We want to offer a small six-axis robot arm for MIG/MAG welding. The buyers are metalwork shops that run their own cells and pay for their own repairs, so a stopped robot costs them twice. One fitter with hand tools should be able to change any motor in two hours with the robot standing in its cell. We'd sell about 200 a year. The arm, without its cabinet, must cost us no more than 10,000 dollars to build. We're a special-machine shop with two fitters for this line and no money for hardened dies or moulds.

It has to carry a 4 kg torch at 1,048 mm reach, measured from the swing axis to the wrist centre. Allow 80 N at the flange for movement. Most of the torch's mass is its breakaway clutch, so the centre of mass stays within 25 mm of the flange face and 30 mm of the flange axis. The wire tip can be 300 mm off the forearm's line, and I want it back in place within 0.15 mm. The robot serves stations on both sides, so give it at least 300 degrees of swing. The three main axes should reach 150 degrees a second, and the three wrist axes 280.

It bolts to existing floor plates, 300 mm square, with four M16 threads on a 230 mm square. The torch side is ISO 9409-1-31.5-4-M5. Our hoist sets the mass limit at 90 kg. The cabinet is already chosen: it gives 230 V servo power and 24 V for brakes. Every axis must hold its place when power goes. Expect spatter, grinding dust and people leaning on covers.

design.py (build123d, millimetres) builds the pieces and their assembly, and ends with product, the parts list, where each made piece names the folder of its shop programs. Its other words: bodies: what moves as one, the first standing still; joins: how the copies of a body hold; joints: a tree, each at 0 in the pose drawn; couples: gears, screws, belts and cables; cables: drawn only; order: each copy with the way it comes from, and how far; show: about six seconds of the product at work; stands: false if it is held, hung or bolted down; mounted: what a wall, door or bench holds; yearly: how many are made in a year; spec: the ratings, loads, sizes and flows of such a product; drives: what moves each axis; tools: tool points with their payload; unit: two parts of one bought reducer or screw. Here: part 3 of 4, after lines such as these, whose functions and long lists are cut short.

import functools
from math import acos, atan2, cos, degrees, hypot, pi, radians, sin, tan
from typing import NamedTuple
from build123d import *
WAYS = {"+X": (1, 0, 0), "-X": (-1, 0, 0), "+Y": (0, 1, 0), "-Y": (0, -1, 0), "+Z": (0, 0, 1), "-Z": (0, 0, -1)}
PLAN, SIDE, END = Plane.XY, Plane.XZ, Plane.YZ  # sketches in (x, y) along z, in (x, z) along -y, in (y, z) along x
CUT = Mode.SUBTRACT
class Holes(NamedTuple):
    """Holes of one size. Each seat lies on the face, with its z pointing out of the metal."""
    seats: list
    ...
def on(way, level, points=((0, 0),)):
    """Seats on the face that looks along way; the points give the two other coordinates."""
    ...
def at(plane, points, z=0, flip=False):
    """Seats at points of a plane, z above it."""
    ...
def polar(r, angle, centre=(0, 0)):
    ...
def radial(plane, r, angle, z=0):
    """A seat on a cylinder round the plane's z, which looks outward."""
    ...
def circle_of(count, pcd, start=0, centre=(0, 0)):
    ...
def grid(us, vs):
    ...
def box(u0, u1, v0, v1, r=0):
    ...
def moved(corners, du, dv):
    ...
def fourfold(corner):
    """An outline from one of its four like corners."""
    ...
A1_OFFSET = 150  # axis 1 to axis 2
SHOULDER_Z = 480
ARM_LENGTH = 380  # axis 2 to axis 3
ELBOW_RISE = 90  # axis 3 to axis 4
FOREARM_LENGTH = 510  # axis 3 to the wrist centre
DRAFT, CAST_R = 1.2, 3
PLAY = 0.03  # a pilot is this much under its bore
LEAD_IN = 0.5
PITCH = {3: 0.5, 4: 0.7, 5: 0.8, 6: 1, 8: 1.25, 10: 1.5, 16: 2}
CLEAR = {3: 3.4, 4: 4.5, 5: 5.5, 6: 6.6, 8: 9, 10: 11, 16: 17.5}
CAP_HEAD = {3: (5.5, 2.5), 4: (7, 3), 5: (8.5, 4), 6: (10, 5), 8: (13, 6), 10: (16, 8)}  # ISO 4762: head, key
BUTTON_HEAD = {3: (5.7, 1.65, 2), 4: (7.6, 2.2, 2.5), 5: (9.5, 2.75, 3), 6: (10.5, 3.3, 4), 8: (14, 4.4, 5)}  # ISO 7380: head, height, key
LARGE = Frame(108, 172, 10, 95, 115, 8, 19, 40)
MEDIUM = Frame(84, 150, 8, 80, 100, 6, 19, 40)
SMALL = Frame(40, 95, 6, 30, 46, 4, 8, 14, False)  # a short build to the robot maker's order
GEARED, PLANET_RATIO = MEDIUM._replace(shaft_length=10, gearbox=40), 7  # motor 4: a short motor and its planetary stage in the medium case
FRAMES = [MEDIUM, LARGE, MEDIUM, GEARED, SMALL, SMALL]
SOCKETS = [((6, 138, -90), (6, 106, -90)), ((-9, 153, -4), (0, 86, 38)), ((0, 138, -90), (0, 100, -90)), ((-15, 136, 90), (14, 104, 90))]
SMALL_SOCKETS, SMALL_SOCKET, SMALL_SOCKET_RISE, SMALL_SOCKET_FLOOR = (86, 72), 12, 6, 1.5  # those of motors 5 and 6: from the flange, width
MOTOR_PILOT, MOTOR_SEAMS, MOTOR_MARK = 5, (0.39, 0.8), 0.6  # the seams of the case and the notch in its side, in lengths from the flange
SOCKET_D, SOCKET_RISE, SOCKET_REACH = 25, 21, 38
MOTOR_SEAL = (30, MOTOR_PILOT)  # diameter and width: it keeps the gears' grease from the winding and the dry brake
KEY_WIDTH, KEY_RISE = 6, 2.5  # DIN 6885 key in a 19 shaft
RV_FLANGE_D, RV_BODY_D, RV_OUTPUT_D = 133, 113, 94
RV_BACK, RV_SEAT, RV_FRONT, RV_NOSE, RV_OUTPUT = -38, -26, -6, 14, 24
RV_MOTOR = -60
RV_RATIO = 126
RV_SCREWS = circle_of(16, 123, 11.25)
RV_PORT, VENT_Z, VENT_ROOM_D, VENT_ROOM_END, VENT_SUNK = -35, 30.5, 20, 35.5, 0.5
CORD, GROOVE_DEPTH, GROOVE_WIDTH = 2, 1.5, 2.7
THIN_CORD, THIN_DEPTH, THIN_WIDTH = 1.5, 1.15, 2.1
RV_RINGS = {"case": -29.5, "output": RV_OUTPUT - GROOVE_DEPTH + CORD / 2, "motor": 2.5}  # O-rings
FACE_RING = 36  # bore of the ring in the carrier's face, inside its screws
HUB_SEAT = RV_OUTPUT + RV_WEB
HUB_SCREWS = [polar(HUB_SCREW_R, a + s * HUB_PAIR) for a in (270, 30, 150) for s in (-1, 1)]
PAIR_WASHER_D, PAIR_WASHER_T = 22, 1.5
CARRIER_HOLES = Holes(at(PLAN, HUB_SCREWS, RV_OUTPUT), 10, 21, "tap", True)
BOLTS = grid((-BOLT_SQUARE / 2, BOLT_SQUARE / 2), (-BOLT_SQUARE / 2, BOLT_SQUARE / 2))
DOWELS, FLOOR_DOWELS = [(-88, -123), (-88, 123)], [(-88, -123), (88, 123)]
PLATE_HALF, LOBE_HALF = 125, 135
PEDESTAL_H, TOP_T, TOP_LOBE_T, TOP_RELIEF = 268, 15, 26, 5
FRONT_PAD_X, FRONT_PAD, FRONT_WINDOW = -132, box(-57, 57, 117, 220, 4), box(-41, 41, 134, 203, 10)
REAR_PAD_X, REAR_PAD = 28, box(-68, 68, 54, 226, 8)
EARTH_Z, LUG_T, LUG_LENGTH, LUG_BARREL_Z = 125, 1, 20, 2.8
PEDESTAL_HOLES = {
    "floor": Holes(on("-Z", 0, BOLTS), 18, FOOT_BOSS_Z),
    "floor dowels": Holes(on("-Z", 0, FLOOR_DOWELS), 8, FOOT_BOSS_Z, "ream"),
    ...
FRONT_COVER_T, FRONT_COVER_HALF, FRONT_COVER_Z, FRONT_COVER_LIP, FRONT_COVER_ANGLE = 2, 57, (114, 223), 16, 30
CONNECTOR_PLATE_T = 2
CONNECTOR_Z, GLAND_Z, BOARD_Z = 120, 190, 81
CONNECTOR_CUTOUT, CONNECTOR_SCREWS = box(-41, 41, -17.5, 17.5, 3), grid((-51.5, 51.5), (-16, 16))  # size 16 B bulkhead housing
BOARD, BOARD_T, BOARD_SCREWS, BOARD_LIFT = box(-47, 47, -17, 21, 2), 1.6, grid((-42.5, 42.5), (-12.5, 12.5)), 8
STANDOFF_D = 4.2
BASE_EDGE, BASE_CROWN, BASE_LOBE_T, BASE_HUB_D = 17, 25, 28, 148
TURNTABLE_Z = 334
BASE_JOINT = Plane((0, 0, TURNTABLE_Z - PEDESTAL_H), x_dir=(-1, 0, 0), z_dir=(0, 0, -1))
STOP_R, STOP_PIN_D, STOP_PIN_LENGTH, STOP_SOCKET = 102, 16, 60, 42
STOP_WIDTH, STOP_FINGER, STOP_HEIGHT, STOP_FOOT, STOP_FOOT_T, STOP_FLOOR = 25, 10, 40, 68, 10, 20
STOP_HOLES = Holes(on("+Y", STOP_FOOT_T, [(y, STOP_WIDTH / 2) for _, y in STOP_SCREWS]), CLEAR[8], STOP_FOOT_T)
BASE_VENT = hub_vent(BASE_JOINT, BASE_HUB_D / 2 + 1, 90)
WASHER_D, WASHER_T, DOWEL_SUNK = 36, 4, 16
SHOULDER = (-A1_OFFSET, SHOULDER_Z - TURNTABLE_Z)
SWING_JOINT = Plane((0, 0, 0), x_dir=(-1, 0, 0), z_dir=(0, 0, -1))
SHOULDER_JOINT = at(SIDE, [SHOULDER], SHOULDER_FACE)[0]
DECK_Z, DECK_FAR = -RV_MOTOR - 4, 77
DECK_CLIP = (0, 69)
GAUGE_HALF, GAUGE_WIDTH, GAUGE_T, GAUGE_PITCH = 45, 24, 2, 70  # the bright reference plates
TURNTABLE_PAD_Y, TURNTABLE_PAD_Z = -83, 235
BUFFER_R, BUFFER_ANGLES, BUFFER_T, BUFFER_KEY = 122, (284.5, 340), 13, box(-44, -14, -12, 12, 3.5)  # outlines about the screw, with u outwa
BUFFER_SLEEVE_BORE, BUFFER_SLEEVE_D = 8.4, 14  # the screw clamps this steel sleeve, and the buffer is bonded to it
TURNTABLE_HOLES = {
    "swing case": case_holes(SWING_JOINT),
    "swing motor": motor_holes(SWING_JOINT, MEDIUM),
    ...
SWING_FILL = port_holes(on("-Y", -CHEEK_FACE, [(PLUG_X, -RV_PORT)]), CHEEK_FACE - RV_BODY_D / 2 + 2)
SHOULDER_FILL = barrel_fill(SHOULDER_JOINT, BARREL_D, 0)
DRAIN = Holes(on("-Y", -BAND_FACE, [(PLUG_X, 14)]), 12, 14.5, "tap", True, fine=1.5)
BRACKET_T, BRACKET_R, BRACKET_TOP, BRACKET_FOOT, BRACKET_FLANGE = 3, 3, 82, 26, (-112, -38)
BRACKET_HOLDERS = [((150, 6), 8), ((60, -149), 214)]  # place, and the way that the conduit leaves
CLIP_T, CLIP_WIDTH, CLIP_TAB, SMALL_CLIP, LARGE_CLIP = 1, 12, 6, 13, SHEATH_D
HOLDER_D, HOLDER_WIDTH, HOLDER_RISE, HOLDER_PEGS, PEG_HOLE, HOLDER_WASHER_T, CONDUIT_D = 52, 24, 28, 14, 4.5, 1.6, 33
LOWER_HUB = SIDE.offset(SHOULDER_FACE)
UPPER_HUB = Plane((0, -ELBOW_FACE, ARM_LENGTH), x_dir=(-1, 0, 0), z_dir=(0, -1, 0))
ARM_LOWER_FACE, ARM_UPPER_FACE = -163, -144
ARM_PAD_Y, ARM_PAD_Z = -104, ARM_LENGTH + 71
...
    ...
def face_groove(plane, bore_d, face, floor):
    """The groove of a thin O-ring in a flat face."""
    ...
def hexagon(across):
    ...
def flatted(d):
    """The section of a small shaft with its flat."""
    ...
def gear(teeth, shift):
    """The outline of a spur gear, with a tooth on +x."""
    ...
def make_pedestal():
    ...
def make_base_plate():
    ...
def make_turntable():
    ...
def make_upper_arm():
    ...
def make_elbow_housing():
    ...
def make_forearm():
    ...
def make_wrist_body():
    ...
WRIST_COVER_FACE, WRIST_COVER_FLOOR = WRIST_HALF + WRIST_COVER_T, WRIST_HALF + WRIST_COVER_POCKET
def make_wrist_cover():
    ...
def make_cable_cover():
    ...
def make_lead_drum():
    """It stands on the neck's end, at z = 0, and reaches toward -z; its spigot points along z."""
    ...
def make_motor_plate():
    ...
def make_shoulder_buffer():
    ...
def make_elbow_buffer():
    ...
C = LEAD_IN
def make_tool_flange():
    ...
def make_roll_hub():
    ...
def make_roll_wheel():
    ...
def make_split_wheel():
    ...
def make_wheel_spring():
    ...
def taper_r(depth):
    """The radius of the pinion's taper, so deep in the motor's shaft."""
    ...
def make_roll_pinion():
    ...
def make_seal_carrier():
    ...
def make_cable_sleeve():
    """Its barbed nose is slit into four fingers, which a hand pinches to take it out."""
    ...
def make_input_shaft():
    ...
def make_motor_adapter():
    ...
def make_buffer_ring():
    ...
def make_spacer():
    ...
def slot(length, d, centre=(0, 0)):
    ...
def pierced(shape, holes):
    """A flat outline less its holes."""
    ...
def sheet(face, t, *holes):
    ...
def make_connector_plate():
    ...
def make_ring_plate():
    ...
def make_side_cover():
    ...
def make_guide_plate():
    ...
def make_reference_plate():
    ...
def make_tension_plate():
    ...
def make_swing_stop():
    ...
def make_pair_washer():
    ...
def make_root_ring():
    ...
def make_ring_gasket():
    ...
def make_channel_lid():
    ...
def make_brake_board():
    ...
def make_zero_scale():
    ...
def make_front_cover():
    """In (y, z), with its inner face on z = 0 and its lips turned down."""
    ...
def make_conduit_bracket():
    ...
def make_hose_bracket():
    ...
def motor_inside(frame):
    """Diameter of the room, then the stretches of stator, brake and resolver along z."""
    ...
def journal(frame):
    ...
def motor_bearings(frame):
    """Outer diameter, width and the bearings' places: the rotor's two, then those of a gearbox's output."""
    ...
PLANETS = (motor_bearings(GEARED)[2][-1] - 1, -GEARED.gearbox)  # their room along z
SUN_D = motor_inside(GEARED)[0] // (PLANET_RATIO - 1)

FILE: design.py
def make_motor_case(frame):
    half, screw = frame.square / 2, polar(frame.pcd / 2, 45)[0]
    room, stator, brake, resolver = motor_inside(frame)
    outer, width, places = motor_bearings(frame)
    notch = screw - 1.05 * frame.screw
    with BuildPart() as p:
        prism(PLAN, box(-half, half, -half, half, frame.square / 9), 0, -frame.flange)
        if frame.outside:
            step = (half - notch) / 5
            flank = [(half, notch + 1, 0.5), (half - step, notch + 1.5, 0.5), (half - 1.6 * step, notch - 1, 0.5), (half - 2.4 * step, notch, 0.5), (notch + step, notch, 2)]
            corner = [*flank, *[(v, u, r) for u, v, r in reversed(flank)]]
            prism(PLAN, fourfold(corner), -frame.flange, -frame.length)
            pierce(PLAN, CLEAR[frame.screw], circle_of(4, frame.pcd, 45), -frame.flange, 0)
            for seam in (frame.flange, *[round(k * frame.length) for k in MOTOR_SEAMS]):
                prism(PLAN, pierced(disc(2 * frame.square), [fourfold([(0.99 * u, 0.99 * v, r) for u, v, r in corner])]), -seam, -seam - 0.6, mode=CUT)
            for side in (-1, 1):
                prism(END, moved(box(-5, 5, -0.8, 0.8, 0.7), 0, -round(MOTOR_MARK * frame.length)), side * half, side * (half - 1), mode=CUT)
            for seat in on("-Z", -frame.length, grid((4 - notch, notch - 4), (4 - notch, notch - 4))):
                turned(seat, [(0, 0), (3.5, 0), (3.5, 2, 1), (0, 2)])
        else:
            prism(PLAN, fourfold([(half, half - 5, 0), (half - 5, half, 0)]), -frame.flange - 2, -frame.length)
            prism(PLAN, box(-half, half, -half, half, frame.square / 9), -frame.flange, -frame.flange - 2)
            drill(SMALL_MOTOR_HOLES)
        rod(PLAN, frame.pilot - PLAY, 0, MOTOR_PILOT if frame.outside else 2.5)
        if frame.outside:
            groove(PLAN, frame.pilot, RV_RINGS["motor"])
            rod(PLAN, MOTOR_SEAL[0], 0, MOTOR_SEAL[1], mode=CUT)
        if frame.gearbox:
            rod(PLAN, outer, places[2] + width, PLANETS[0], mode=CUT)
            rod(PLAN, room, *PLANETS, mode=CUT)
        rod(PLAN, room, places[0] - 1, places[1] + width + 1, mode=CUT)
        rod(PLAN, room, places[1] - 1, 3 - frame.length, mode=CUT)
        rod(PLAN, outer, places[0] + width, places[1] - 1, mode=CUT)
        rod(PLAN, journal(frame) + 0.1, 6, places[0], mode=CUT)
    return p.part


def make_motor_socket():
    """An M23 angled connector: it stands on z = 0 and points along x."""
    r = SOCKET_D / 2
    with BuildPart() as p:
        prism(PLAN, box(-12, 12, -12, 12, 4), 0, 5)
        prism(PLAN, box(-12, 10, -8, 8, 3), 5, SOCKET_RISE + 11)
        turned(at(END, [(0, SOCKET_RISE)])[0], [(0, -9), (r - 2, -9), (r - 2, 15), (r, 16), (r, 24), (r - 2, 24), (r - 2, 27), (r - 0.5, 27), (r - 0.5, SOCKET_REACH), (r - 3, SOCKET_REACH), (r - 3, SOCKET_REACH - 9), (0, SOCKET_REACH - 9)])
    return p.part


def make_small_socket():
    """A keyed socket for an angled plug: it stands on z = 0 and opens upward."""
    half = SMALL_SOCKET / 2
    with BuildPart() as p:
        prism(PLAN, box(-half, half, -half, half, 1.5), 0, SMALL_SOCKET_RISE)
        prism(PLAN, [(-4, -4), (4, -4), (4, 2), (2, 4), (-4, 4)], SMALL_SOCKET_FLOOR, SMALL_SOCKET_RISE, mode=CUT)
    return p.part


def make_ring(bore_d, outer_d, start, end):
    with BuildPart() as p:
        rod(PLAN, outer_d, start, end, bore_d)
    return p.part


def make_motor_stator(frame):
    room, stator, *_ = motor_inside(frame)
    return make_ring(0.62 * room, room, *stator)


def make_motor_brake(frame):
    room, _, brake, _ = motor_inside(frame)
    return make_ring(journal(frame) + 1, room, *brake)


def make_motor_resolver(frame):
    room, *_, resolver = motor_inside(frame)
    return make_ring(journal(frame) + 1, room, *resolver)


def make_motor_bearing(frame):
    outer, width, _ = motor_bearings(frame)
    return make_ring(journal(frame) + 0.06, outer, 0, width)


def make_motor_seal(frame):
    return make_lip_seal(journal(frame), *MOTOR_SEAL)


def shaft_thread(frame):
    return Holes(on("+Z", frame.shaft_length), *((6, 18) if frame.outside else (3, 9)), "tap", True)


def make_motor_rotor(frame):
    room, stator, _, resolver = motor_inside(frame)
    with BuildPart() as p:
        rod(PLAN, journal(frame), resolver[1], PLANETS[1] if frame.gearbox else 8 if frame.outside else 1)
        rod(PLAN, 0.62 * room - 1, *stator)
        if frame.gearbox:
            rod(PLAN, SUN_D, PLANETS[1], PLANETS[0] - 2)
        elif frame.outside:
            rod(PLAN, frame.shaft, 8, frame.shaft_length)
            prism(END, box(-KEY_WIDTH / 2, KEY_WIDTH / 2, 11, frame.shaft_length - 3, KEY_WIDTH / 2), 5, frame.shaft / 2 + KEY_RISE)
            drill(shaft_thread(frame))
        else:
            rod(PLAN, frame.shaft, 1, 3.5)
            prism(PLAN, flatted(frame.shaft), 3.5, frame.shaft_length)
            drill(shaft_thread(frame))
    return p.part


def make_motor_output():
    """The planets' carrier of motor 4. Its short shaft has a taper socket, with a flat for the pinion's tang."""
    end, floor = GEARED.shaft_length, PINION_THREAD.seats[0].origin.Z
    with BuildPart() as p:
        rod(PLAN, motor_inside(GEARED)[0] - 1, PLANETS[0] - 0.5, PLANETS[1] + 0.5)
        rod(PLAN, SUN_D + 0.5, PLANETS[0] - 1.5, PLANETS[1], mode=CUT)
        rod(PLAN, journal(GEARED), PLANETS[0] - 0.5, 8)
        rod(PLAN, GEARED.shaft, 8, end)
        turned(PLAN, [(0, end), (taper_r(0) + C, end), (taper_r(C), end - C), (taper_r(end - floor), floor), (0, floor)], CUT)
        prism(PLAN, box(PINION_FLAT, 6, -4.5, 4.5), floor, floor + PINION_TANG)
        drill(PINION_THREAD)
    return p.part


# ---------------------------------------------------------------- bought units: reducers

RV_PIN_RING = (-22, -4, 86)  # from, to, bore
INPUT_GEAR_SEAT, INPUT_GEAR_END = RV_MOTOR + 9, 12  # the floor of the gear's bore bears on the shaft's end, and its hub stands clear of the journal


def make_reducer_case():
    r, room = (RV_BODY_D - PLAY) / 2, RV_OUTPUT_D / 2 + 0.02
    with BuildPart() as p:
        turned(PLAN, [(room, RV_BACK), (r - 3, RV_BACK), (r - 3, RV_BACK + 5), (r - C, RV_BACK + 5), (r, RV_BACK + 5 + C), (r, RV_SEAT), (RV_FLANGE_D / 2, RV_SEAT), (RV_FLANGE_D / 2, RV_FRONT), (r, RV_FRONT), (r, RV_NOSE),
                      (room, RV_NOSE), (room, RV_PIN_RING[1]), (RV_PIN_RING[2] / 2, RV_PIN_RING[1]), (RV_PIN_RING[2] / 2, RV_PIN_RING[0]), (room, RV_PIN_RING[0])])
        groove(PLAN, RV_BODY_D, RV_RINGS["case"])
        pierce(PLAN, CLEAR[5], RV_SCREWS, RV_SEAT, RV_FRONT)
    return p.part


def make_reducer_carrier():
    r, waist = (RV_OUTPUT_D - PLAY) / 2, RV_PIN_RING[2] / 2 - 0.5
    with BuildPart() as p:
        turned(PLAN, [(17, RV_BACK + 1), (r, RV_BACK + 1), (r, RV_PIN_RING[0] - 0.05), (waist, RV_PIN_RING[0] - 0.05), (waist, RV_PIN_RING[1] + 0.05), (r, RV_PIN_RING[1] + 0.05), (r, RV_OUTPUT - C), (r - C, RV_OUTPUT),
                      (10, RV_OUTPUT), (10, -12), (17, -12)])
        rod(PLAN, FACE_RING + CORD + GROOVE_WIDTH, RV_OUTPUT - GROOVE_DEPTH, RV_OUTPUT, FACE_RING + CORD - GROOVE_WIDTH, mode=CUT)
        drill(CARRIER_HOLES)
    return p.part


def make_input_gear():
    shaft_end = RV_MOTOR + LARGE.shaft_length
    with BuildPart() as p:
        rod(PLAN, 32, INPUT_GEAR_SEAT, shaft_end + 6)
        rod(PLAN, 14, shaft_end + 6, INPUT_GEAR_END - 12)
        prism(PLAN, gear(17, 0), INPUT_GEAR_END - 12, INPUT_GEAR_END)
        bore(PLAN, LARGE.shaft + 0.02, INPUT_GEAR_SEAT, shaft_end)
        prism(PLAN, box(0, LARGE.shaft / 2 + KEY_RISE + 0.3, -KEY_WIDTH / 2 - 0.01, KEY_WIDTH / 2 + 0.01), INPUT_GEAR_SEAT, shaft_end, mode=CUT)
        rod(PLAN, CLEAR[6], shaft_end, INPUT_GEAR_END, mode=CUT)
    return p.part


def make_wave_case(ring=0):
    r, room = (SW_D - PLAY) / 2, SW_OUTPUT_D / 2 + 0.02
    with BuildPart() as p:
        turned(PLAN, [(20.5, 0), (r - C, 0), (r, C), (r, SW_CASE), (room - 1.5, SW_CASE), (room - 1.5, SW_CASE - 1.5), (room, SW_CASE - 1.5), (room, 14), (20.5, 14)])
        pierce(PLAN, CLEAR[3], SW_SCREWS, 0, SW_CASE)
        if ring:
            face_groove(PLAN, ring, 0, THIN_DEPTH)
    return p.part


def make_wave_output(holes, dowels=(), hollow=False):
    """The flexspline's cup, with the output flange in its crossed roller bearing."""
    r = (SW_OUTPUT_D - PLAY) / 2
    with BuildPart() as p:
        turned(PLAN, [(19.5, 1), (20.3, 1), (20.3, 14.05), (r, 14.05), (r, SW_CASE - 1.55), (r - 1.6, SW_CASE - 1.55), (r - 1.6, SW_CASE + 0.5), (r, SW_CASE + 0.5), (r, SW_LENGTH - C), (r - C, SW_LENGTH),
                      (0, SW_LENGTH), (0, SW_LENGTH - holes.depth), (19.5, SW_LENGTH - holes.depth)])
        drill(holes)
        if dowels:
            pierce(PLAN, 5, dowels, SW_LENGTH - 5, SW_LENGTH)
        if hollow:
            rod(PLAN, SMALL_BEARING[1], SW_LENGTH, SW_LENGTH - SMALL_BEARING[2], mode=CUT)
            rod(PLAN, INPUT_CLEAR_D, SW_LENGTH, 0, mode=CUT)
            face_groove(PLAN, BEND_OUTPUT_RING, SW_LENGTH, SW_LENGTH - THIN_DEPTH)
    return p.part


WAVE_D, WAVE_RIM, TWIST_HUB = 38.8, (2, 9), (4.5 - ADAPTER_T, 11)


def make_bend_generator():
    """Its keyed hub lies between the input shaft's collar and the second bearing."""
    start, end = SW_LENGTH - INPUT_SECOND, SW_LENGTH - INPUT_COLLAR[1]
    with BuildPart() as p:
        rod(PLAN, WAVE_D, *WAVE_RIM)
        rod(PLAN, 11, start, WAVE_RIM[0])
        rod(PLAN, 14, WAVE_RIM[1], end)
        rod(PLAN, SMALL.shaft + 0.02, start, end, mode=CUT)
        prism(PLAN, box(0, INPUT_KEY_FLOOR + INPUT_KEY_HEIGHT + 0.2, -1.01, 1.01), start, end, mode=CUT)
    return p.part


def make_twist_generator():
    """Its bore has a flat, and a floor that the screw draws onto the end of the motor's shaft."""
    floor = SMALL.shaft_length - ADAPTER_T
    with BuildPart() as p:
        rod(PLAN, WAVE_D, *WAVE_RIM)
        rod(PLAN, 14, *TWIST_HUB)
        prism(PLAN, flatted(SMALL.shaft + 0.02), TWIST_HUB[0], floor, mode=CUT)
        rod(PLAN, CLEAR[3], floor, TWIST_HUB[1], mode=CUT)
    return p.part


def make_input_key():
    with BuildPart() as p:
        prism(END, INPUT_KEY, INPUT_KEY_FLOOR, INPUT_KEY_FLOOR + INPUT_KEY_HEIGHT)
    return p.part


def make_pulley():
    flange = (PULLEY_WIDTH - BELT_WIDTH) / 2 - 0.2
    with BuildPart() as p:
        rod(PLAN, PULLEY_D, 0, PULLEY_WIDTH)
        pierce(PLAN, 1.8, circle_of(PULLEY_TEETH, PULLEY_D - 0.5, 180 / PULLEY_TEETH), flange, PULLEY_WIDTH - flange)
        for z in (0, PULLEY_WIDTH - flange):
            rod(PLAN, PULLEY_D + 4, z, z + flange)
        prism(PLAN, flatted(SMALL.shaft + 0.02), 0, PULLEY_GRIP, mode=CUT)
        drill(Holes(on("+Z", PULLEY_WIDTH), CLEAR[3], PULLEY_WIDTH, sink=6.8))
    return p.part


def make_belt():
    return sheet(pierced(slot(BELT_SPAN, PULLEY_D + 2 * BELT_T, (BELT_SPAN / 2, 0)), [slot(BELT_SPAN, PULLEY_D, (BELT_SPAN / 2, 0))]), BELT_WIDTH)


def make_bearing_ring(bore_d, outer_d, width, inner):
    step = (outer_d - bore_d) / 3
    with BuildPart() as p:
        if inner:
            rod(PLAN, bore_d + step, 0, width, bore_d)
        else:
            turned(PLAN, [(outer_d / 2, 0), (outer_d / 2, width), ((outer_d - step) / 2, width), ((outer_d - step) / 2, width - 0.3), ((bore_d + step) / 2 + 0.02, width - 0.3),
                          ((bore_d + step) / 2 + 0.02, 0.3), ((outer_d - step) / 2, 0.3), ((outer_d - step) / 2, 0)])
    return p.part


def make_lip_seal(bore_d, outer_d, width):
    """Its back lies on z = 0, and it opens toward the grease."""
    r, rim, wall = bore_d / 2, outer_d / 2, (outer_d - bore_d) / 8
    with BuildPart() as p:
        turned(PLAN, [(r + wall, 0), (rim, 0), (rim, width), (rim - wall, width), (rim - wall, width / 4), (r + 1.5 * wall, width / 4), (r + 1.5 * wall, 0.85 * width), (r, 0.85 * width), (r, 0.6 * width)])
    return p.part


def make_v_ring():
    r, width = WRIST_NECK_D / 2 - 0.35, HEAD_FAR - WRIST_COVER_FACE  # it is stretched over the neck
    with BuildPart() as p:
        turned(PLAN, [(r, 0), (r + 2.5, 0), (r + 4, 3.5), (r + 1.5, 3.8), (r + 4.5, width - 0.8), (r + 4.5, width), (r + 3.5, width), (r, 4.5)])
    return p.part


def make_o_ring(bore_d, cord=CORD):
    with BuildPart() as p:
        Torus((bore_d + cord) / 2, cord / 2)
    return p.part


def make_lock_nut():
    with BuildPart() as p:
        turned(PLAN, [(ROLL_BORE / 2, 0), (19, 0), (ROLL_NUT_D / 2, 2), (ROLL_NUT_D / 2, ROLL_NUT_T), (ROLL_BORE / 2, ROLL_NUT_T)])
        for k in range(4):
            prism(PLAN.rotated((0, 0, 90 * k)), box(ROLL_NUT_D / 2 - 2, ROLL_NUT_D, -2.5, 2.5), 0, ROLL_NUT_T, mode=CUT)
    return p.part


# ---------------------------------------------------------------- bought fittings

HOLDER_THREAD = Holes(on("-Z", 0), 8, 9, "tap")


def make_conduit_holder():
    """It stands on z = 0; the conduit runs along x."""
    axis = at(END, [(0, HOLDER_RISE)])[0]
    with BuildPart() as p:
        turned(axis, [(0, -HOLDER_WIDTH / 2), (HOLDER_D / 2, -HOLDER_WIDTH / 2, 2), (HOLDER_D / 2, HOLDER_WIDTH / 2, 2), (0, HOLDER_WIDTH / 2)])
        prism(END, [(-20, 0), (20, 0), (25, 20), (-25, 20)], 1 - HOLDER_WIDTH / 2, HOLDER_WIDTH / 2 - 1)
        prism(END, [(6, 48), (10, 57, 2), (24, 51, 2), (26, 41, 2), (20, 36)], 2 - HOLDER_WIDTH / 2, HOLDER_WIDTH / 2 - 2)
        rod(axis, 38, -HOLDER_WIDTH, HOLDER_WIDTH, mode=CUT)
        add([Solid.make_cylinder(2, 2.5, seat) for seat in at(PLAN, grid((0,), (-HOLDER_PEGS, HOLDER_PEGS)), -2.5)])
        drill(HOLDER_THREAD._replace(depth=9.5))
    return p.part


def make_conduit_sleeve():
    end = HOLDER_WIDTH / 2
    with BuildPart() as p:
        turned(PLAN, [(CONDUIT_D / 2 + 0.5, -end), (19, -end), (19, end), (21.5, end), (21.5, end + 5), (CONDUIT_D / 2 + 0.5, end + 5)])
    return p.part


def make_conduit_gland():
    with BuildPart() as p:
        rod(PLAN, 32, -11, 0, 26)
        prism(PLAN, hexagon(40), 0, 6)
        rod(PLAN, 42, 6, 30)
        rod(PLAN, CONDUIT_D + 1, 2, 30, mode=CUT)
        rod(PLAN, 26, 0, 2, mode=CUT)
    return p.part


def make_nut(d, across, height):
    with BuildPart() as p:
        prism(PLAN, hexagon(across), 0, height)
        rod(PLAN, d, 0, height, mode=CUT)
    return p.part


def make_connector_housing():
    with BuildPart() as p:
        prism(PLAN, box(-57, 57, -21.5, 21.5, 4), 0, 4)
        prism(PLAN, box(-46.5, 46.5, -21.5, 21.5, 4), 4, 28)
        for side in (-1, 1):
            latch = [(side * u, v) for u, v in ((36, 10), (44, 10), (60, 19), (74, 19), (74, 30), (71, 30), (71, 23), (58, 23), (50, 36), (40, 36))]
            prism(SIDE, latch, 21, 24)
            prism(SIDE, latch, -21, -24)
            prism(SIDE, [(side * u, v) for u, v in ((71, 19), (74, 19), (74, 30), (71, 30))], -21, 21)
            rod(at(SIDE, [(side * 40, 15)])[0], 7, -26, 26)
        prism(PLAN, CONNECTOR_CUTOUT, 0, 28, mode=CUT)
        pierce(PLAN, CLEAR[4], CONNECTOR_SCREWS, 0, 4)
    return p.part


def make_connector_insert():
    with BuildPart() as p:
        prism(PLAN, CONNECTOR_CUTOUT, 2, 20)
        add([Solid.make_cylinder(0.8, 7, seat) for seat in at(PLAN, grid([4.5 * (k - 7.5) for k in range(16)], range(-10, 11, 5)), 20)])
    return p.part


def make_eye_bolt():
    with BuildPart() as p:
        rod(PLAN, 8, -13, 0)
        turned(PLAN, [(0, 0), (10, 0), (10, 2.5), (6, 6), (0, 6)])
        with Locations(at(SIDE, [(0, 18)])[0]):
            Torus(14, 4)
    return p.part


def make_elbow_eye():
    with BuildPart() as p:
        rod(PLAN, 6, -9, 0)
        rod(PLAN, 12, 0, 3)
        turned(at(SIDE, [(0, 18)])[0], [(13, -5, 1), (17, -5, 1), (17, 5, 1), (13, 5, 1)])
    return p.part


def clip_middle(d):
    return d / 2 + CLIP_T + CLIP_TAB, d / 2 + CLIP_T


def make_cable_clip(d):
    """Its screw stands on the z axis; the leads run along x."""
    middle = clip_middle(d)
    with BuildPart() as p:
        rod(at(END, [middle])[0], d + 2 * CLIP_T, -CLIP_WIDTH / 2, CLIP_WIDTH / 2)
        prism(PLAN, [(-CLIP_WIDTH / 2, -CLIP_TAB, 4), (CLIP_WIDTH / 2, -CLIP_TAB, 4), (CLIP_WIDTH / 2, middle[0]), (-CLIP_WIDTH / 2, middle[0])], 0, CLIP_T)
        rod(at(END, [middle])[0], d - 0.2, -CLIP_WIDTH / 2, CLIP_WIDTH / 2, mode=CUT)
        rod(PLAN, CLEAR[4], 0, CLIP_T, mode=CUT)
    return p.part


def make_earth_lug():
    """Its barrel points along -x."""
    with BuildPart() as p:
        prism(PLAN, [(-12, -2), (-5, -5), (5, -5, 4.9), (5, 5, 4.9), (-5, 5), (-12, 2)], 0, LUG_T)
        rod(at(END, [(0, LUG_BARREL_Z)])[0], 5, -LUG_LENGTH, -9)
        rod(PLAN, 5.3, 0, LUG_T, mode=CUT)
    return p.part


LEAD_PLUG_HOLES = Holes(on("+Z", 0, LEAD_PLUG_SCREWS), 3, LEAD_PLUG_T, "tap")


def make_lead_plug():
    """A mated plug and socket, screwed to the lid: its foot lies on z = 0, and it reaches toward -z."""
    with BuildPart() as p:
        prism(PLAN, LEAD_PLUG, -LEAD_PLUG_T, 0)
        drill(LEAD_PLUG_HOLES)
    return p.part


def make_screw(d, length, head, key, sunk=0):
    """head: its outline from the shank outward and up; the key's socket is sunk from the top."""
    tip, top = min(0.6, 0.12 * d), head[-1][1]
    with BuildPart() as p:
        turned(PLAN, [(0, -length), (d / 2 - tip, -length), (d / 2, tip - length), (d / 2, -sunk), *head, (0, top)])
        prism(PLAN, hexagon(key), top, top - 0.55 * max(top, sunk, 2), mode=CUT)
    return p.part


def make_cap_screw(d, length):
    across, key = CAP_HEAD[d]
    return make_screw(d, length, [(across / 2, 0), (across / 2, 0.9 * d), (across / 2 - 0.1 * d, d)], key)

def make_button_screw(d, length):
    across, height, key = BUTTON_HEAD[d]
    return make_screw(d, length, [(across / 2, 0), (across / 2, 0.15 * height), (0.38 * across, 0.75 * height, 0.3 * d), (0.62 * key, height)], key)


def make_sunk_screw(d, length):
    return make_screw(d, length, [(1.12 * d, 0)], BUTTON_HEAD[d][2], 0.62 * d)


def make_plug(d, length, across, key, height=3):
    return make_screw(d, length, [(across / 2, 0), (across / 2, height - 0.5), (across / 2 - 0.5, height)], key)


def make_set_screw(d, length):
    with BuildPart() as p:
        turned(PLAN, [(0, -length), (d / 2 - 0.4, -length), (d / 2, 0.4 - length), (d / 2, 0), (0, 0)])
        prism(PLAN, hexagon(d / 2), 0, -d / 2, mode=CUT)
    return p.part


def make_hex_bolt(d, length):
    with BuildPart() as p:
        prism(PLAN, hexagon(1.5 * d), 0, 10)
        turned(PLAN, [(0, 0), (d, 0), (d, 7.7), (0.75 * d, 10), (0, 10)], Mode.INTERSECT)
        turned(PLAN, [(0, -length), (d / 2 - 0.6, -length), (d / 2, 0.6 - length), (d / 2, 0), (0, 0)])
    return p.part


def make_dowel(d, length):
    tip = max(0.6, d / 10)
    with BuildPart() as p:
        turned(PLAN, [(0, 0), (d / 2 - tip, 0), (d / 2, tip), (d / 2, length - tip), (d / 2 - tip, length), (0, length)])
    return p.part


# ---------------------------------------------------------------- where the links stand

ELBOW_Z = SHOULDER_Z + ARM_LENGTH
FOREARM_Z = ELBOW_Z + ELBOW_RISE
WRIST_X = -A1_OFFSET - FOREARM_LENGTH
BASE, TURNTABLE = Pos(0, 0, PEDESTAL_H), Pos(0, 0, TURNTABLE_Z)
ARM, ELBOW, WRIST = Pos(-A1_OFFSET, 0, SHOULDER_Z), Pos(-A1_OFFSET, 0, ELBOW_Z), Pos(WRIST_X, 0, FOREARM_Z)

# the cycloidal joints: the housing's face, and the same face clocked like the hub
JOINTS = [TURNTABLE * SWING_JOINT.location, TURNTABLE * SHOULDER_JOINT.location, ELBOW * ELBOW_JOINT.location]
HUBS = [BASE * BASE_JOINT.location, ARM * LOWER_HUB.location, ARM * UPPER_HUB.location]


def along_roll(x, centre=ROLL):
    return ELBOW * at(END, [centre], x)[0].location


BEND, TWIST = WRIST * BEND_JOINT.location, WRIST * TWIST_JOINT.location
TENSION = WRIST * at(SIDE, [(BELT_SPAN, 0)], -BEND_SEAT)[0].location
MOTOR_PLATE_AT = along_roll(EAR_BACK, PINION)
MOTORS = [JOINTS[0] * Pos(0, 0, RV_MOTOR), JOINTS[1] * Pos(0, 0, RV_MOTOR), JOINTS[2] * Pos(0, 0, RV_MOTOR) * Rot(0, 0, -90),
          MOTOR_PLATE_AT * Pos(0, 0, MOTOR_PLATE_T) * Rot(0, 180, 0), TENSION, TWIST * Pos(0, 0, -ADAPTER_T)]
SOCKETS_AT = [[motor * Plane((across, frame.square / 2, -back), x_dir=(sin(radians(swivel)), 0, cos(radians(swivel))), z_dir=(0, 1, 0)).location for across, back, swivel in pair]
              for motor, frame, pair in zip(MOTORS, FRAMES, SOCKETS)]
SMALL_SOCKETS_AT = [[motor * radial(PLAN, SMALL.square / 2, angle, -back).location for back in SMALL_SOCKETS] for motor, angle in zip(MOTORS[4:], (0, 180))]
PULLEYS = [WRIST * at(SIDE, [(x, 0)], 0.5 - BELT_FLOOR)[0].location for x in (0, BELT_SPAN)]
INPUT = WRIST * SIDE.offset(-BEND_SEAT - SW_LENGTH).location
FLANGE = TWIST * Pos(0, 0, SW_LENGTH)
FRONT = Plane((FRONT_PAD_X, 0, 0), x_dir=(0, -1, 0), z_dir=(-1, 0, 0)).location
REAR = END.offset(REAR_PAD_X).location
BOARD_AT = REAR * Pos(0, BOARD_Z, CONNECTOR_PLATE_T - BOARD_LIFT) * Rot(0, 180, 0)
HUB = along_roll(ROOT_FACE)
GASKET = along_roll(DRUM_FRONT) * Rot(0, 180, 0)
RING = GASKET * Pos(0, 0, GASKET_T)
SPRINGS = [HUB * seat.location * Pos(0, -SPRING_FITTED / 2, (SPLIT_RIM[1] - WHEEL_RIM[0]) / 2) * Rot(-90, 0, 0) for seat in SPRING_SEATS]
LID_AT = WRIST * SIDE.offset(-HEAD_FAR - LID_T).location
LEAD_DRUM = WRIST * SIDE.offset(-WRIST_NECK_END).location
STOP_AT = BASE * at(END, [(0, STOP_FLOOR)], STOP_R - STOP_WIDTH / 2)[0].location
ROOT = along_roll(ROOT_FACE - ROOT_T) * Rot(0, 180, 0)
ROOT_RINGS = [ROOT * Rot(0, 0, a) for a in (22.5, 202.5)]
EARTH = PEDESTAL_HOLES["earth"].seats[0].location
EARTHS = [EARTH, *[link * holes["earth"].seats[0].location * Rot(0, 0, -90) for link, holes in ((TURNTABLE, TURNTABLE_HOLES), (ARM, ARM_HOLES))]]  # the last two lugs point upward
CLIPPED = 5  # the ring plate's screw that also holds a clip
CLIPS = [TURNTABLE * Pos(*DECK_CLIP, DECK_Z) * Rot(0, 0, 180), RING * Pos(*RING_SCREWS[CLIPPED], RING_T), ELBOW * ELBOW_HOLES["clip"].seats[0].location * Rot(0, 0, 180), WRIST * FOREARM_HOLES["clip"].seats[0].location]
GUIDE_AT = ARM * GUIDE_PLANE.location
GAUGES = [TURNTABLE * Pos(SHOULDER[0], TURNTABLE_PAD_Y, TURNTABLE_PAD_Z), ARM * Pos(0, ARM_PAD_Y, ARM_PAD_Z), WRIST * Pos(FOREARM_PAD_X, 0, FOREARM_PAD_Z),
          ELBOW * at(END, [(ELBOW_GAUGE_Y, 0)], ELBOW_GAUGE_X)[0].location * Rot(0, 0, 90)]
HOLDERS = [*[TURNTABLE * Pos(*place, BRACKET_TOP - BRACKET_T) * Rot(0, 0, way) * Rot(180, 0, 0) for place, way in BRACKET_HOLDERS], ELBOW * Pos(*SHELF_HOLDER, SHELF_TOP) * Rot(0, 0, -90)]
WRIST_SLOPE = Plane((WRIST_SIDE[3][0] - 13, 8, WRIST_TOP - 13 * (WRIST_TOP - WRIST_SIDE[4][1]) / (WRIST_SIDE[3][0] - WRIST_FRONT)), x_dir=(WRIST_SIDE[3][0] - WRIST_FRONT, 0, WRIST_TOP - WRIST_SIDE[4][1]),
                    z_dir=(WRIST_SIDE[4][1] - WRIST_TOP, 0, WRIST_SIDE[3][0] - WRIST_FRONT))
SCALES = [BASE * Plane((BASE_EDGE / 2 * tan(radians(DRAFT)) - PLATE_HALF, 0, BASE_EDGE / 2), x_dir=(-sin(radians(DRAFT)), 0, -cos(radians(DRAFT))), z_dir=(-cos(radians(DRAFT)), 0, sin(radians(DRAFT)))).location,
          *[ARM * at(SIDE, [(-55, z)], -y)[0].location * Rot(0, 0, 180) for z, y in ((0, ARM_LOWER_FACE), (ARM_LENGTH, ARM_UPPER_FACE))],
          RING * Pos(0, 76, RING_T) * Rot(0, 0, 90), WRIST * at(SIDE, [(-31, 0)], SIDE_COVER_T - HEAD_NEAR)[0].location * Rot(0, 0, 180), WRIST * WRIST_SLOPE.location]


def over(link, row, lift=0):
    """The places of the screws in a row of holes, lift above its face."""
    return [link * seat.offset(lift).location for seat in row.seats]


GREASE_PLUGS = [*over(TURNTABLE, SWING_FILL[0]), *over(TURNTABLE, SHOULDER_FILL[0]), *over(ELBOW, ELBOW_FILL[0])]
SUNK_PLUGS = [over(link, port[0], -VENT_SUNK)[0] for link, port in ((BASE, BASE_VENT), (ARM, ARM_VENTS[0]), (ARM, ARM_VENTS[1]), (ELBOW, CHAMBER_PORTS[0]), (ELBOW, CHAMBER_PORTS[1]))]
HOLDER_SEATS = [h * Pos(0, 0, -t) * Rot(180, 0, 0) for h, t in zip(HOLDERS, (BRACKET_T, BRACKET_T, HOSE_T))]


def spots(place, points, lift=0):
    return [place * Pos(*p, lift) for p in points]


def motor_parts(maker, frame):
    shape = maker(frame)
    return [place * shape for place, f in zip(MOTORS, FRAMES) if f is frame]


def motor_bearing_parts(frame):
    shape = make_motor_bearing(frame)
    return [place * Pos(0, 0, z) * shape for place, f in zip(MOTORS, FRAMES) if f is frame for z in motor_bearings(frame)[2]]


def placed(shape, places):
    return [place * shape for place in places]


if __name__ == "__main__":
    assembly = Compound(children=[
        make_pedestal(),  # Pedestal-1
        FRONT * make_front_cover(),  # Front cover-1
        REAR * make_connector_plate(),  # Connector plate-1
        *placed(make_button_screw(5, 10), over(Pos(), PEDESTAL_HOLES["front"], FRONT_COVER_T) + over(Pos(), PEDESTAL_HOLES["rear"], CONNECTOR_PLATE_T)),  # Pedestal screw
        REAR * Pos(0, CONNECTOR_Z, CONNECTOR_PLATE_T) * make_connector_housing(),  # Connector housing-1
        REAR * Pos(0, CONNECTOR_Z, CONNECTOR_PLATE_T) * make_connector_insert(),  # Connector insert-1
        *placed(make_button_screw(4, 12), spots(REAR * Pos(0, CONNECTOR_Z), CONNECTOR_SCREWS, CONNECTOR_PLATE_T + 4)),  # Connector screw
        *placed(make_nut(4, 7, 3.2), spots(REAR * Pos(0, CONNECTOR_Z), CONNECTOR_SCREWS, -3.2)),  # Connector nut
        REAR * Pos(0, GLAND_Z, CONNECTOR_PLATE_T) * make_conduit_gland(),  # Conduit gland-1
        REAR * Pos(0, GLAND_Z, -6) * make_nut(32, 41, 6),  # Gland nut-1
        *placed(make_ring(3, STANDOFF_D, 0, BOARD_LIFT), spots(BOARD_AT, BOARD_SCREWS, -BOARD_LIFT)),  # Standoff
        BOARD_AT * make_brake_board(),  # Brake board-1
        *placed(make_button_screw(3, 6), spots(BOARD_AT, BOARD_SCREWS, BOARD_T)),  # Board screw
        *placed(make_earth_lug(), EARTHS),  # Earth lug
        *placed(make_button_screw(5, 10), [earth * Pos(0, 0, LUG_T) for earth in EARTHS]),  # Earth screw
        BASE * make_base_plate(),  # Base plate-1
        *placed(make_dowel(8, 30), spots(BASE, DOWELS, -DOWEL_SUNK)),  # Base dowel
        *placed(make_ring(17, WASHER_D, 0, WASHER_T), spots(BASE, BOLTS, BASE_LOBE_T)),  # Base washer
        *placed(make_hex_bolt(16, 55), spots(BASE, BOLTS, BASE_LOBE_T + WASHER_T)),  # Base bolt
        STOP_AT * make_swing_stop(),  # Swing stop-1
        *placed(make_cap_screw(8, 25), over(STOP_AT, STOP_HOLES)),  # Stop screw

        *placed(make_reducer_case(), JOINTS),  # Reducer case
        *placed(make_reducer_carrier(), HUBS),  # Reducer carrier
        *placed(make_input_gear(), [m * Pos(0, 0, -RV_MOTOR) for m in MOTORS[:3]]),  # Input gear
        *placed(make_cap_screw(6, 45), [j * Pos(0, 0, INPUT_GEAR_END) for j in JOINTS]),  # Gear screw
        *placed(make_cap_screw(5, 30), [s for j in JOINTS for s in spots(j, RV_SCREWS, RV_FRONT)]),  # Reducer screw
        *placed(make_pair_washer(), [h * Pos(0, 0, HUB_SEAT) * Rot(0, 0, a) for h in HUBS for a in (270, 30, 150)]),  # Pair washer
        *placed(make_cap_screw(10, 35), [s for h in HUBS for s in spots(h, HUB_SCREWS, HUB_SEAT + PAIR_WASHER_T)]),  # Hub screw
        *placed(make_o_ring(RV_BODY_D - 2 * GROOVE_DEPTH), [j * Pos(0, 0, RV_RINGS["case"]) for j in JOINTS]),  # Case ring
        *placed(make_o_ring(FACE_RING), [j * Pos(0, 0, RV_RINGS["output"]) for j in JOINTS]),  # Output ring
        *placed(make_o_ring(LARGE.pilot - 2 * GROOVE_DEPTH), [m * Pos(0, 0, RV_RINGS["motor"]) for m in MOTORS[1:2]]),  # Large motor ring
        *placed(make_o_ring(MEDIUM.pilot - 2 * GROOVE_DEPTH), [m * Pos(0, 0, RV_RINGS["motor"]) for m, f in zip(MOTORS, FRAMES) if f.pilot == MEDIUM.pilot]),  # Medium motor ring

        *motor_parts(make_motor_case, LARGE),  # Large motor case
        *motor_parts(make_motor_stator, LARGE),  # Large motor stator
        *motor_parts(make_motor_rotor, LARGE),  # Large motor rotor
        *motor_parts(make_motor_brake, LARGE),  # Large motor brake
        *motor_parts(make_motor_resolver, LARGE),  # Large motor resolver
        *motor_bearing_parts(LARGE),  # Large motor bearing
        *placed(make_motor_socket(), SOCKETS_AT[1]),  # Large motor socket
        *motor_parts(make_motor_seal, LARGE),  # Large motor seal
        *motor_parts(make_motor_case, MEDIUM),  # Medium motor case
        *motor_parts(make_motor_stator, MEDIUM),  # Medium motor stator
        *motor_parts(make_motor_rotor, MEDIUM),  # Medium motor rotor
        *motor_parts(make_motor_brake, MEDIUM),  # Medium motor brake
        *motor_parts(make_motor_resolver, MEDIUM),  # Medium motor resolver
        *motor_bearing_parts(MEDIUM),  # Medium motor bearing
        *placed(make_motor_socket(), SOCKETS_AT[0] + SOCKETS_AT[2]),  # Medium motor socket
        *motor_parts(make_motor_seal, MEDIUM),  # Medium motor seal
        *motor_parts(make_motor_case, GEARED),  # Roll motor case
        *motor_parts(make_motor_stator, GEARED),  # Roll motor stator
        *motor_parts(make_motor_rotor, GEARED),  # Roll motor rotor
        MOTORS[3] * Rot(0, 0, 180 - PINION_PHASE) * make_motor_output(),  # Roll motor output-1
        *motor_parts(make_motor_brake, GEARED),  # Roll motor brake
        *motor_parts(make_motor_resolver, GEARED),  # Roll motor resolver
        *motor_bearing_parts(GEARED),  # Roll motor bearing
        *placed(make_motor_socket(), SOCKETS_AT[3]),  # Roll motor socket
        *motor_parts(make_motor_seal, GEARED),  # Roll motor seal
        *motor_parts(make_motor_case, SMALL),  # Small motor case
        *motor_parts(make_motor_stator, SMALL),  # Small motor stator
        *motor_parts(make_motor_rotor, SMALL),  # Small motor rotor
        *motor_parts(make_motor_brake, SMALL),  # Small motor brake
        *motor_parts(make_motor_resolver, SMALL),  # Small motor resolver
        *motor_bearing_parts(SMALL),  # Small motor bearing
        *placed(make_small_socket(), SMALL_SOCKETS_AT[0] + SMALL_SOCKETS_AT[1]),  # Small motor socket
        *placed(make_cap_screw(8, 22), over(TURNTABLE, TURNTABLE_HOLES["shoulder motor"], LARGE.flange)),  # Large motor screw
        *placed(make_cap_screw(6, 20), over(TURNTABLE, TURNTABLE_HOLES["swing motor"], MEDIUM.flange) + over(ELBOW, ELBOW_HOLES["motor"], MEDIUM.flange)),  # Medium motor screw
        *placed(make_cap_screw(6, 14), over(MOTOR_PLATE_AT, MOTOR_PLATE_HOLES["motor"], MEDIUM.flange)),  # Roll motor screw

        TURNTABLE * make_turntable(),  # Turntable-1
        *placed(make_dowel(STOP_PIN_D, STOP_PIN_LENGTH), over(TURNTABLE, TURNTABLE_HOLES["stop"], -STOP_SOCKET)),  # Swing buffer
        *placed(make_buffer_ring(), over(TURNTABLE, TURNTABLE_HOLES["stop"], LEAD_IN)),  # Buffer ring
        *placed(make_shoulder_buffer(), over(TURNTABLE, TURNTABLE_HOLES["buffer"])),  # Shoulder buffer
        *placed(make_ring(BUFFER_SLEEVE_BORE, BUFFER_SLEEVE_D - PLAY, 0, BUFFER_T), over(TURNTABLE, TURNTABLE_HOLES["buffer"])),  # Buffer sleeve
        *placed(make_button_screw(8, 25), over(TURNTABLE, TURNTABLE_HOLES["buffer"], BUFFER_T)),  # Buffer screw
        TURNTABLE * make_conduit_bracket(),  # Conduit bracket-1
        *placed(make_cap_screw(6, 12), over(TURNTABLE, TURNTABLE_HOLES["bracket"], BRACKET_T)),  # Bracket screw
        *placed(make_plug(12, 12, 17, 6), over(TURNTABLE, DRAIN)),  # Drain plug
        *placed(make_plug(8, 8, 12, 4), GREASE_PLUGS),  # Grease plug
        *placed(make_set_screw(8, 8), SUNK_PLUGS),  # Sunk plug
        *placed(make_cable_clip(SMALL_CLIP), [CLIPS[0], CLIPS[3]]),  # Small clip
        *placed(make_cable_clip(LARGE_CLIP), CLIPS[1:3]),  # Large clip
        *placed(make_button_screw(4, 8), [clip * Pos(0, 0, CLIP_T) for clip in (CLIPS[0], *CLIPS[2:])]),  # Clip screw
        *placed(make_eye_bolt(), over(TURNTABLE, TURNTABLE_HOLES["eye"])),  # Eye bolt
        ELBOW * ELBOW_EYE.location * Rot(0, 0, 20) * make_elbow_eye(),  # Elbow eye-1
        *placed(make_reference_plate(), GAUGES),  # Reference plate
        *placed(make_button_screw(6, 10), [s for g in GAUGES for s in spots(g, grid((-GAUGE_PITCH / 2, GAUGE_PITCH / 2), (0,)), GAUGE_T)]),  # Reference screw
        *placed(make_conduit_holder(), HOLDERS),  # Conduit holder
        *placed(make_conduit_sleeve(), [h * at(END, [(0, HOLDER_RISE)])[0].location for h in HOLDERS]),  # Conduit sleeve
        *placed(make_ring(8.4, 16, 0, HOLDER_WASHER_T), HOLDER_SEATS),  # Holder washer
        *placed(make_button_screw(8, 12), [seat * Pos(0, 0, HOLDER_WASHER_T) for seat in HOLDER_SEATS]),  # Holder screw

        ARM * make_upper_arm(),  # Upper arm-1
        *placed(make_spacer(), spots(GUIDE_AT, GUIDE_SCREWS)),  # Spacer
        GUIDE_AT * Pos(0, 0, SPACER_LENGTH) * make_guide_plate(),  # Guide plate-1
        *placed(make_cap_screw(5, 35), spots(GUIDE_AT, GUIDE_SCREWS, SPACER_LENGTH + GUIDE_T)),  # Guide screw

        ELBOW * make_elbow_housing(),  # Elbow housing-1
        ELBOW * ELBOW_BUFFER_SEAT.location * make_elbow_buffer(),  # Elbow buffer-1
        *placed(make_ring(*BUFFER_WASHER[:2], 0, BUFFER_WASHER[2]), over(ELBOW, ELBOW_HOLES["buffer"])),  # Buffer washer
        *placed(make_button_screw(8, 16), over(ELBOW, ELBOW_HOLES["buffer"], BUFFER_WASHER[2])),  # Key screw
        ELBOW * make_hose_bracket(),  # Hose bracket-1
        *placed(make_button_screw(4, 12), over(ELBOW, ELBOW_HOLES["hose"], HOSE_T)),  # Hose screw
        *placed(make_bearing_ring(ROLL_BORE, ROLL_OD, ROLL_WIDTH, False), map(along_roll, ROLL_BEARINGS)),  # Roll bearing outer
        *placed(make_bearing_ring(ROLL_BORE, ROLL_OD, ROLL_WIDTH, True), map(along_roll, ROLL_BEARINGS)),  # Roll bearing inner
        HUB * make_roll_hub(),  # Roll hub-1
        HUB * Pos(*ROOT_DOWEL, -4) * make_dowel(5, 10),  # Root dowel-1
        HUB * make_roll_wheel(),  # Roll wheel-1
        HUB * Rot(0, 0, SPLIT_LEAD) * make_split_wheel(),  # Split wheel-1
        *placed(make_wheel_spring(), SPRINGS),  # Wheel spring
        HUB * Pos(*WHEEL_PIN) * make_ring(WHEEL_PIN_D - 1.6, WHEEL_PIN_D, SPLIT_RIM[0] + 0.5, SPLIT_RIM[0] + 12.5),  # Wheel pin-1
        *placed(make_cap_screw(4, 10), spots(HUB, WHEEL_SCREWS, WHEEL_SCREW_SEAT)),  # Wheel screw
        along_roll(ROLL_BOSS_BACK) * make_lock_nut(),  # Lock nut-1
        along_roll(ROLL_HUB_BACK) * Rot(0, 180, 0) * make_cable_sleeve(),  # Cable sleeve-1
        along_roll(ROOT_FACE, PINION) * Rot(0, 0, PINION_PHASE) * make_roll_pinion(),  # Roll pinion-1
        along_roll(ROOT_FACE + PINION_RIM[0], PINION) * Rot(0, 180, 0) * make_cap_screw(4, 40),  # Pinion screw-1
        MOTOR_PLATE_AT * make_motor_plate(),  # Motor plate-1
        MOTOR_PLATE_AT * Pos(0, 0, THIN_DEPTH - THIN_CORD / 2) * make_o_ring(PLATE_RING, THIN_CORD),  # Plate ring-1
        *placed(make_dowel(5, 16), spots(MOTOR_PLATE_AT, MOTOR_PLATE_DOWELS, -PLATE_DOWEL_SUNK)),  # Plate dowel
        *placed(make_cap_screw(5, 16), over(ELBOW, ELBOW_HOLES["motor plate"], MOTOR_PLATE_T)),  # Motor plate screw
        GASKET * make_ring_gasket(),  # Ring gasket-1
        RING * make_ring_plate(),  # Ring plate-1
        along_roll(DRUM_FRONT) * make_seal_carrier(),  # Seal carrier-1
        along_roll(DRUM_FRONT) * make_lip_seal(TRACK_D, SEAL_OD, SEAL_T),  # Lip seal-1
        *placed(make_button_screw(4, 10), [RING * Pos(*p, RING_T + CLIP_T * (k == CLIPPED)) for k, p in enumerate(RING_SCREWS)]),  # Ring screw
        *placed(make_button_screw(4, 8), spots(RING, SEAL_SCREWS, RING_T)),  # Seal screw

        WRIST * make_forearm(),  # Forearm-1
        *placed(make_root_ring(), ROOT_RINGS),  # Root ring
        *placed(make_cap_screw(5, 16), spots(ROOT, ROOT_SCREWS, ROOT_RING_T)),  # Root screw
        WRIST * SIDE.offset(-HEAD_NEAR).location * make_side_cover(),  # Side cover-1
        *placed(make_button_screw(4, 10), over(WRIST, FOREARM_HOLES["side"], SIDE_COVER_T)),  # Side screw
        WRIST * make_cable_cover(),  # Cable cover-1
        *placed(make_button_screw(4, 20), over(WRIST, CABLE_COVER_HOLES)[:len(CABLE_SCREWS)]),  # Cable cover screw
        *placed(make_cap_screw(4, 16), over(WRIST, CABLE_COVER_SINKS, -CABLE_COVER_SINKS.depth)),  # Sunk cover screw
        LID_AT * make_channel_lid(),  # Channel lid-1
        *placed(make_button_screw(3, 6), spots(LID_AT, LID_SCREWS + LEAD_PLUG_SCREWS, LID_T)),  # Lid screw
        LID_AT * make_lead_plug(),  # Lead plug-1
        TENSION * make_tension_plate(),  # Tension plate-1
        *placed(make_button_screw(4, 10), spots(TENSION, circle_of(4, SMALL.pcd, 45) + TENSION_SCREWS, TENSION_T)),  # Tension screw
        *placed(make_pulley(), PULLEYS),  # Pulley
        *placed(make_sunk_screw(3, 8), [p * Pos(0, 0, PULLEY_WIDTH) for p in PULLEYS]),  # Pulley screw
        PULLEYS[0] * Pos(0, 0, (PULLEY_WIDTH - BELT_WIDTH) / 2) * make_belt(),  # Belt-1
        INPUT * make_input_shaft(),  # Input shaft-1

        *placed(make_bearing_ring(*SMALL_BEARING, False), [INPUT, INPUT * Pos(0, 0, INPUT_SECOND)]),  # Input bearing outer
        *placed(make_bearing_ring(*SMALL_BEARING, True), [INPUT, INPUT * Pos(0, 0, INPUT_SECOND)]),  # Input bearing inner
        INPUT * Pos(0, 0, INPUT_SECOND + SMALL_BEARING[2]) * make_ring(*INPUT_WASHER[:2], 0, INPUT_WASHER[2]),  # Input washer-1
        INPUT * make_input_key(),  # Input key-1
        BEND * Pos(0, 0, BELT_FLOOR - BEND_SEAT + 0.3) * make_lip_seal(*INPUT_SEAL),  # Input seal-1
        BEND * make_wave_case(BEND_CASE_RING),  # Bend reducer case-1
        BEND * Pos(0, 0, THIN_DEPTH - THIN_CORD / 2) * make_o_ring(BEND_CASE_RING, THIN_CORD),  # Bend case ring-1
        BEND * Pos(0, 0, SW_LENGTH - THIN_DEPTH + THIN_CORD / 2) * make_o_ring(BEND_OUTPUT_RING, THIN_CORD),  # Bend output ring-1
        BEND * make_wave_output(BEND_OUTPUT_HOLES, hollow=True),  # Bend reducer output-1
        BEND * make_bend_generator(),  # Bend wave generator-1
        *placed(make_cap_screw(3, 30), spots(BEND, SW_SCREWS, SW_CASE)),  # Bend case screw

        WRIST * make_wrist_body(),  # Wrist body-1
        *placed(make_sunk_screw(4, 12), over(WRIST, WRIST_HOLES["output"])),  # Bend output screw
        *placed(make_plug(5, 5, 9, 2.5, 1.2), over(WRIST, WRIST_HOLES["plugs"])),  # Wrist plug
        WRIST * make_wrist_cover(),  # Wrist cover-1
        *placed(make_button_screw(4, 20), over(WRIST, WRIST_COVER_HOLES)),  # Wrist cover screw
        WRIST * on("+Y", WRIST_COVER_FACE)[0].location * make_v_ring(),  # Neck seal-1
        LEAD_DRUM * make_lead_drum(),  # Lead drum-1
        MOTORS[5] * make_motor_adapter(),  # Motor adapter-1
        *placed(make_sunk_screw(4, 12), over(MOTORS[5], ADAPTER_HOLES[1])),  # Adapter screw
        TWIST * make_wave_case(),  # Twist reducer case-1
        TWIST * make_wave_output(TWIST_OUTPUT_HOLES, FLANGE_DOWELS),  # Twist reducer output-1
        TWIST * make_twist_generator(),  # Twist wave generator-1
        TWIST * Pos(0, 0, TWIST_HUB[1]) * make_cap_screw(3, 10),  # Generator screw-1
        *placed(make_cap_screw(3, 35), spots(TWIST, SW_SCREWS, SW_CASE)),  # Twist case screw
        FLANGE * make_tool_flange(),  # Tool flange-1
        *placed(make_dowel(5, 10), spots(FLANGE, FLANGE_DOWELS, -5)),  # Flange dowel
        *placed(make_cap_screw(4, 12), over(FLANGE, FLANGE_HOLES["screws"])),  # Flange screw
        *placed(make_zero_scale(), SCALES),  # Zero scale
    ])


# ---------------------------------------------------------------- the product

ORANGE, GREY = "#e8591c paint", "#4d535e paint"
SWING_LIMIT = 170


def copies(name, first, count=1):
    return [f"{name}-{k}" for k in range(first, first + count)]


def point(place, *local):
    return [round(v, 2) for v in (place * Pos(*local)).position]


def way(place, *local):
    return [round(v, 4) + 0 for v in (place * Pos(*local)).position - place.position]


def made(name, material, finish, **more):
    return {name: {"folder": name.lower().replace(" ", "_"), "material": material, "finish": finish, **more}}


def unit(name, grams, finish="steel", material="steel", **more):
    return {"bought": name, "grams": grams, "finish": finish, "material": material, **more}


def tapped(*rows):
    return [{"male": False, "d": row.d, "pitch": row.pitch, "from": point(s.location, 0, 0, 0), "to": point(s.location, 0, 0, -row.depth)} for row in rows for s in row.seats]


def stud(d, length, pitch=None):
    return [{"male": True, "d": d, "pitch": pitch or PITCH[d], "from": [0, 0, 0], "to": [0, 0, -length]}]


def nut(d, height, pitch):
    return [{"male": False, "d": d, "pitch": pitch, "from": [0, 0, 0], "to": [0, 0, height]}]


def screws(standard, finish, **sizes):
    return {name.replace("_", " "): {"bought": f"{standard} {size}", "finish": finish} for name, size in sizes.items()}


MOTOR_NAMES = {LARGE: "AC servo motor 108 mm, 230 V 1200 W, 4.7 Nm, with 24 V brake, resolver, thermal protector and FKM oil seal",
               MEDIUM: "AC servo motor 84 mm, 230 V 750 W, 2.4 Nm, with 24 V brake, resolver, thermal protector and FKM oil seal",
               GEARED: f"AC servo motor 84 mm, 230 V 200 W, 0.64 Nm, with planetary gearbox {PLANET_RATIO}:1 of 3 arcmin, 24 V brake of 0.8 Nm, resolver, thermal protector and FKM oil seal",
               SMALL: "AC servo motor 40 mm, 230 V 100 W, 0.32 Nm, with 24 V brake, resolver, thermal protector and shaft seal"}
RV_NAME = f"cycloidal reducer size 25, {RV_RATIO}:1, with main bearings, oil seal and input gear"
BEND_NAME, TWIST_NAME = (f"strain wave reducer size 17, {ratio}:1, with crossed roller bearing and lip seal" for ratio in (BEND_RATIO, TWIST_RATIO))
HOLDER_NAME = "conduit holder NW 29 with end sleeve, two pegs and a steel M8 nut insert"
CONNECTOR_NAME = "heavy-duty connector size 16 B, bulkhead housing with two latches; modules of 20 poles 500 V 16 A and 60 poles 50 V 4 A, and earth"
INPUT_BEARING_NAME = "deep groove ball bearing 688 ZZ C3, 8x16x5"
SIZES = {LARGE: "Large", MEDIUM: "Medium", GEARED: "Roll", SMALL: "Small"}
ROTORS = ["Medium motor rotor-1", "Large motor rotor-1", "Medium motor rotor-2", "Roll motor rotor-1", "Small motor rotor-1", "Small motor rotor-2"]


def motor_pieces(frame, case, stator, brake, resolver, race):
    size, name, threads = SIZES[frame], MOTOR_NAMES[frame], {} if frame.outside else {"threads": tapped(SMALL_MOTOR_HOLES)}
    return {f"{size} motor case": unit(name, case, "#1b1b1d paint", "aluminium", **threads), f"{size} motor stator": unit(name, stator, "copper"),
            f"{size} motor brake": unit(name, brake, "blackened steel"), f"{size} motor resolver": unit(name, resolver, "brass"), f"{size} motor bearing": unit(name, race)}


def motor_fixed(k):
    frame = FRAMES[k]
    name, n = f"{SIZES[frame]} motor", FRAMES[:k + 1].count(frame)
    parts = ("case", "stator", "brake", "resolver", *["seal"] * frame.outside)
    return [*[f"{name} {part}-{n}" for part in parts], *copies(f"{name} bearing", 2 * n - 1, len(motor_bearings(frame)[2])), *copies(f"{name} socket", 2 * n - 1, 2)]


MOTOR_RINGS = ["Medium motor ring-1", "Large motor ring-1", "Medium motor ring-2", "Medium motor ring-3"]
MOTOR_SCREWS = [copies("Medium motor screw", 1, 4), copies("Large motor screw", 1, 4), copies("Medium motor screw", 5, 4)]
CASE_SCREWS = [copies("Reducer screw", len(RV_SCREWS) * k + 1, len(RV_SCREWS)) for k in range(3)]


def housing_side(k):
    return [f"Reducer case-{k + 1}", f"Case ring-{k + 1}", *CASE_SCREWS[k], *motor_fixed(k), MOTOR_RINGS[k], *MOTOR_SCREWS[k]]


def hub_side(k):
    return [f"Reducer carrier-{k + 1}", f"Output ring-{k + 1}", *copies("Pair washer", 3 * k + 1, 3), *copies("Hub screw", 6 * k + 1, 6), f"Sunk plug-{k + 1}"]


def holder(n):
    return [f"Conduit holder-{n}", f"Conduit sleeve-{n}", f"Holder washer-{n}", f"Holder screw-{n}"]


def buffer(n):
    return [f"Shoulder buffer-{n}", f"Buffer sleeve-{n}", f"Buffer screw-{n}"]


def gauge(n):
    return [f"Reference plate-{n}", *copies("Reference screw", 2 * n - 1, 2)]


def put(names, source=None, travel=60):
    names = [names] if isinstance(names, str) else names
    return {"put": names, "from": list(WAYS.get(source) or source) if isinstance(source, str) else source, "travel": travel} if source else {"put": names}


def group(name, steps, source, travel):
    return [{"group": name, "steps": steps}, put(f"@{name}", source, travel)]


def fit_reducer(k):
    out, n = way(JOINTS[k], 0, 0, 1), k + 1
    rings = [put([f"Reducer case-{n}", f"Reducer carrier-{n}"]), put(f"Case ring-{n}", way(JOINTS[k], 0, 0, -1), 15), put(f"Output ring-{n}", out, 10)]
    return [*group(f"reducer {n}", rings, out, 60), put(CASE_SCREWS[k], out)]


def fit_motor(k):
    out, back, n = way(JOINTS[k], 0, 0, 1), way(JOINTS[k], 0, 0, -1), k + 1
    steps = [put([*motor_fixed(k), ROTORS[k]]), put(MOTOR_RINGS[k], out), put(f"Input gear-{n}", out), put(f"Gear screw-{n}", out)]
    return [*group(f"motor {n}", steps, back, 90), put(MOTOR_SCREWS[k], back, 30)]


def screw_hub(k):
    out = way(JOINTS[k], 0, 0, 1)
    return [put(copies("Pair washer", 3 * k + 1, 3), out), put(copies("Hub screw", 6 * k + 1, 6), out), *fit_plugs("Sunk plug", SUNK_PLUGS, k + 1)]
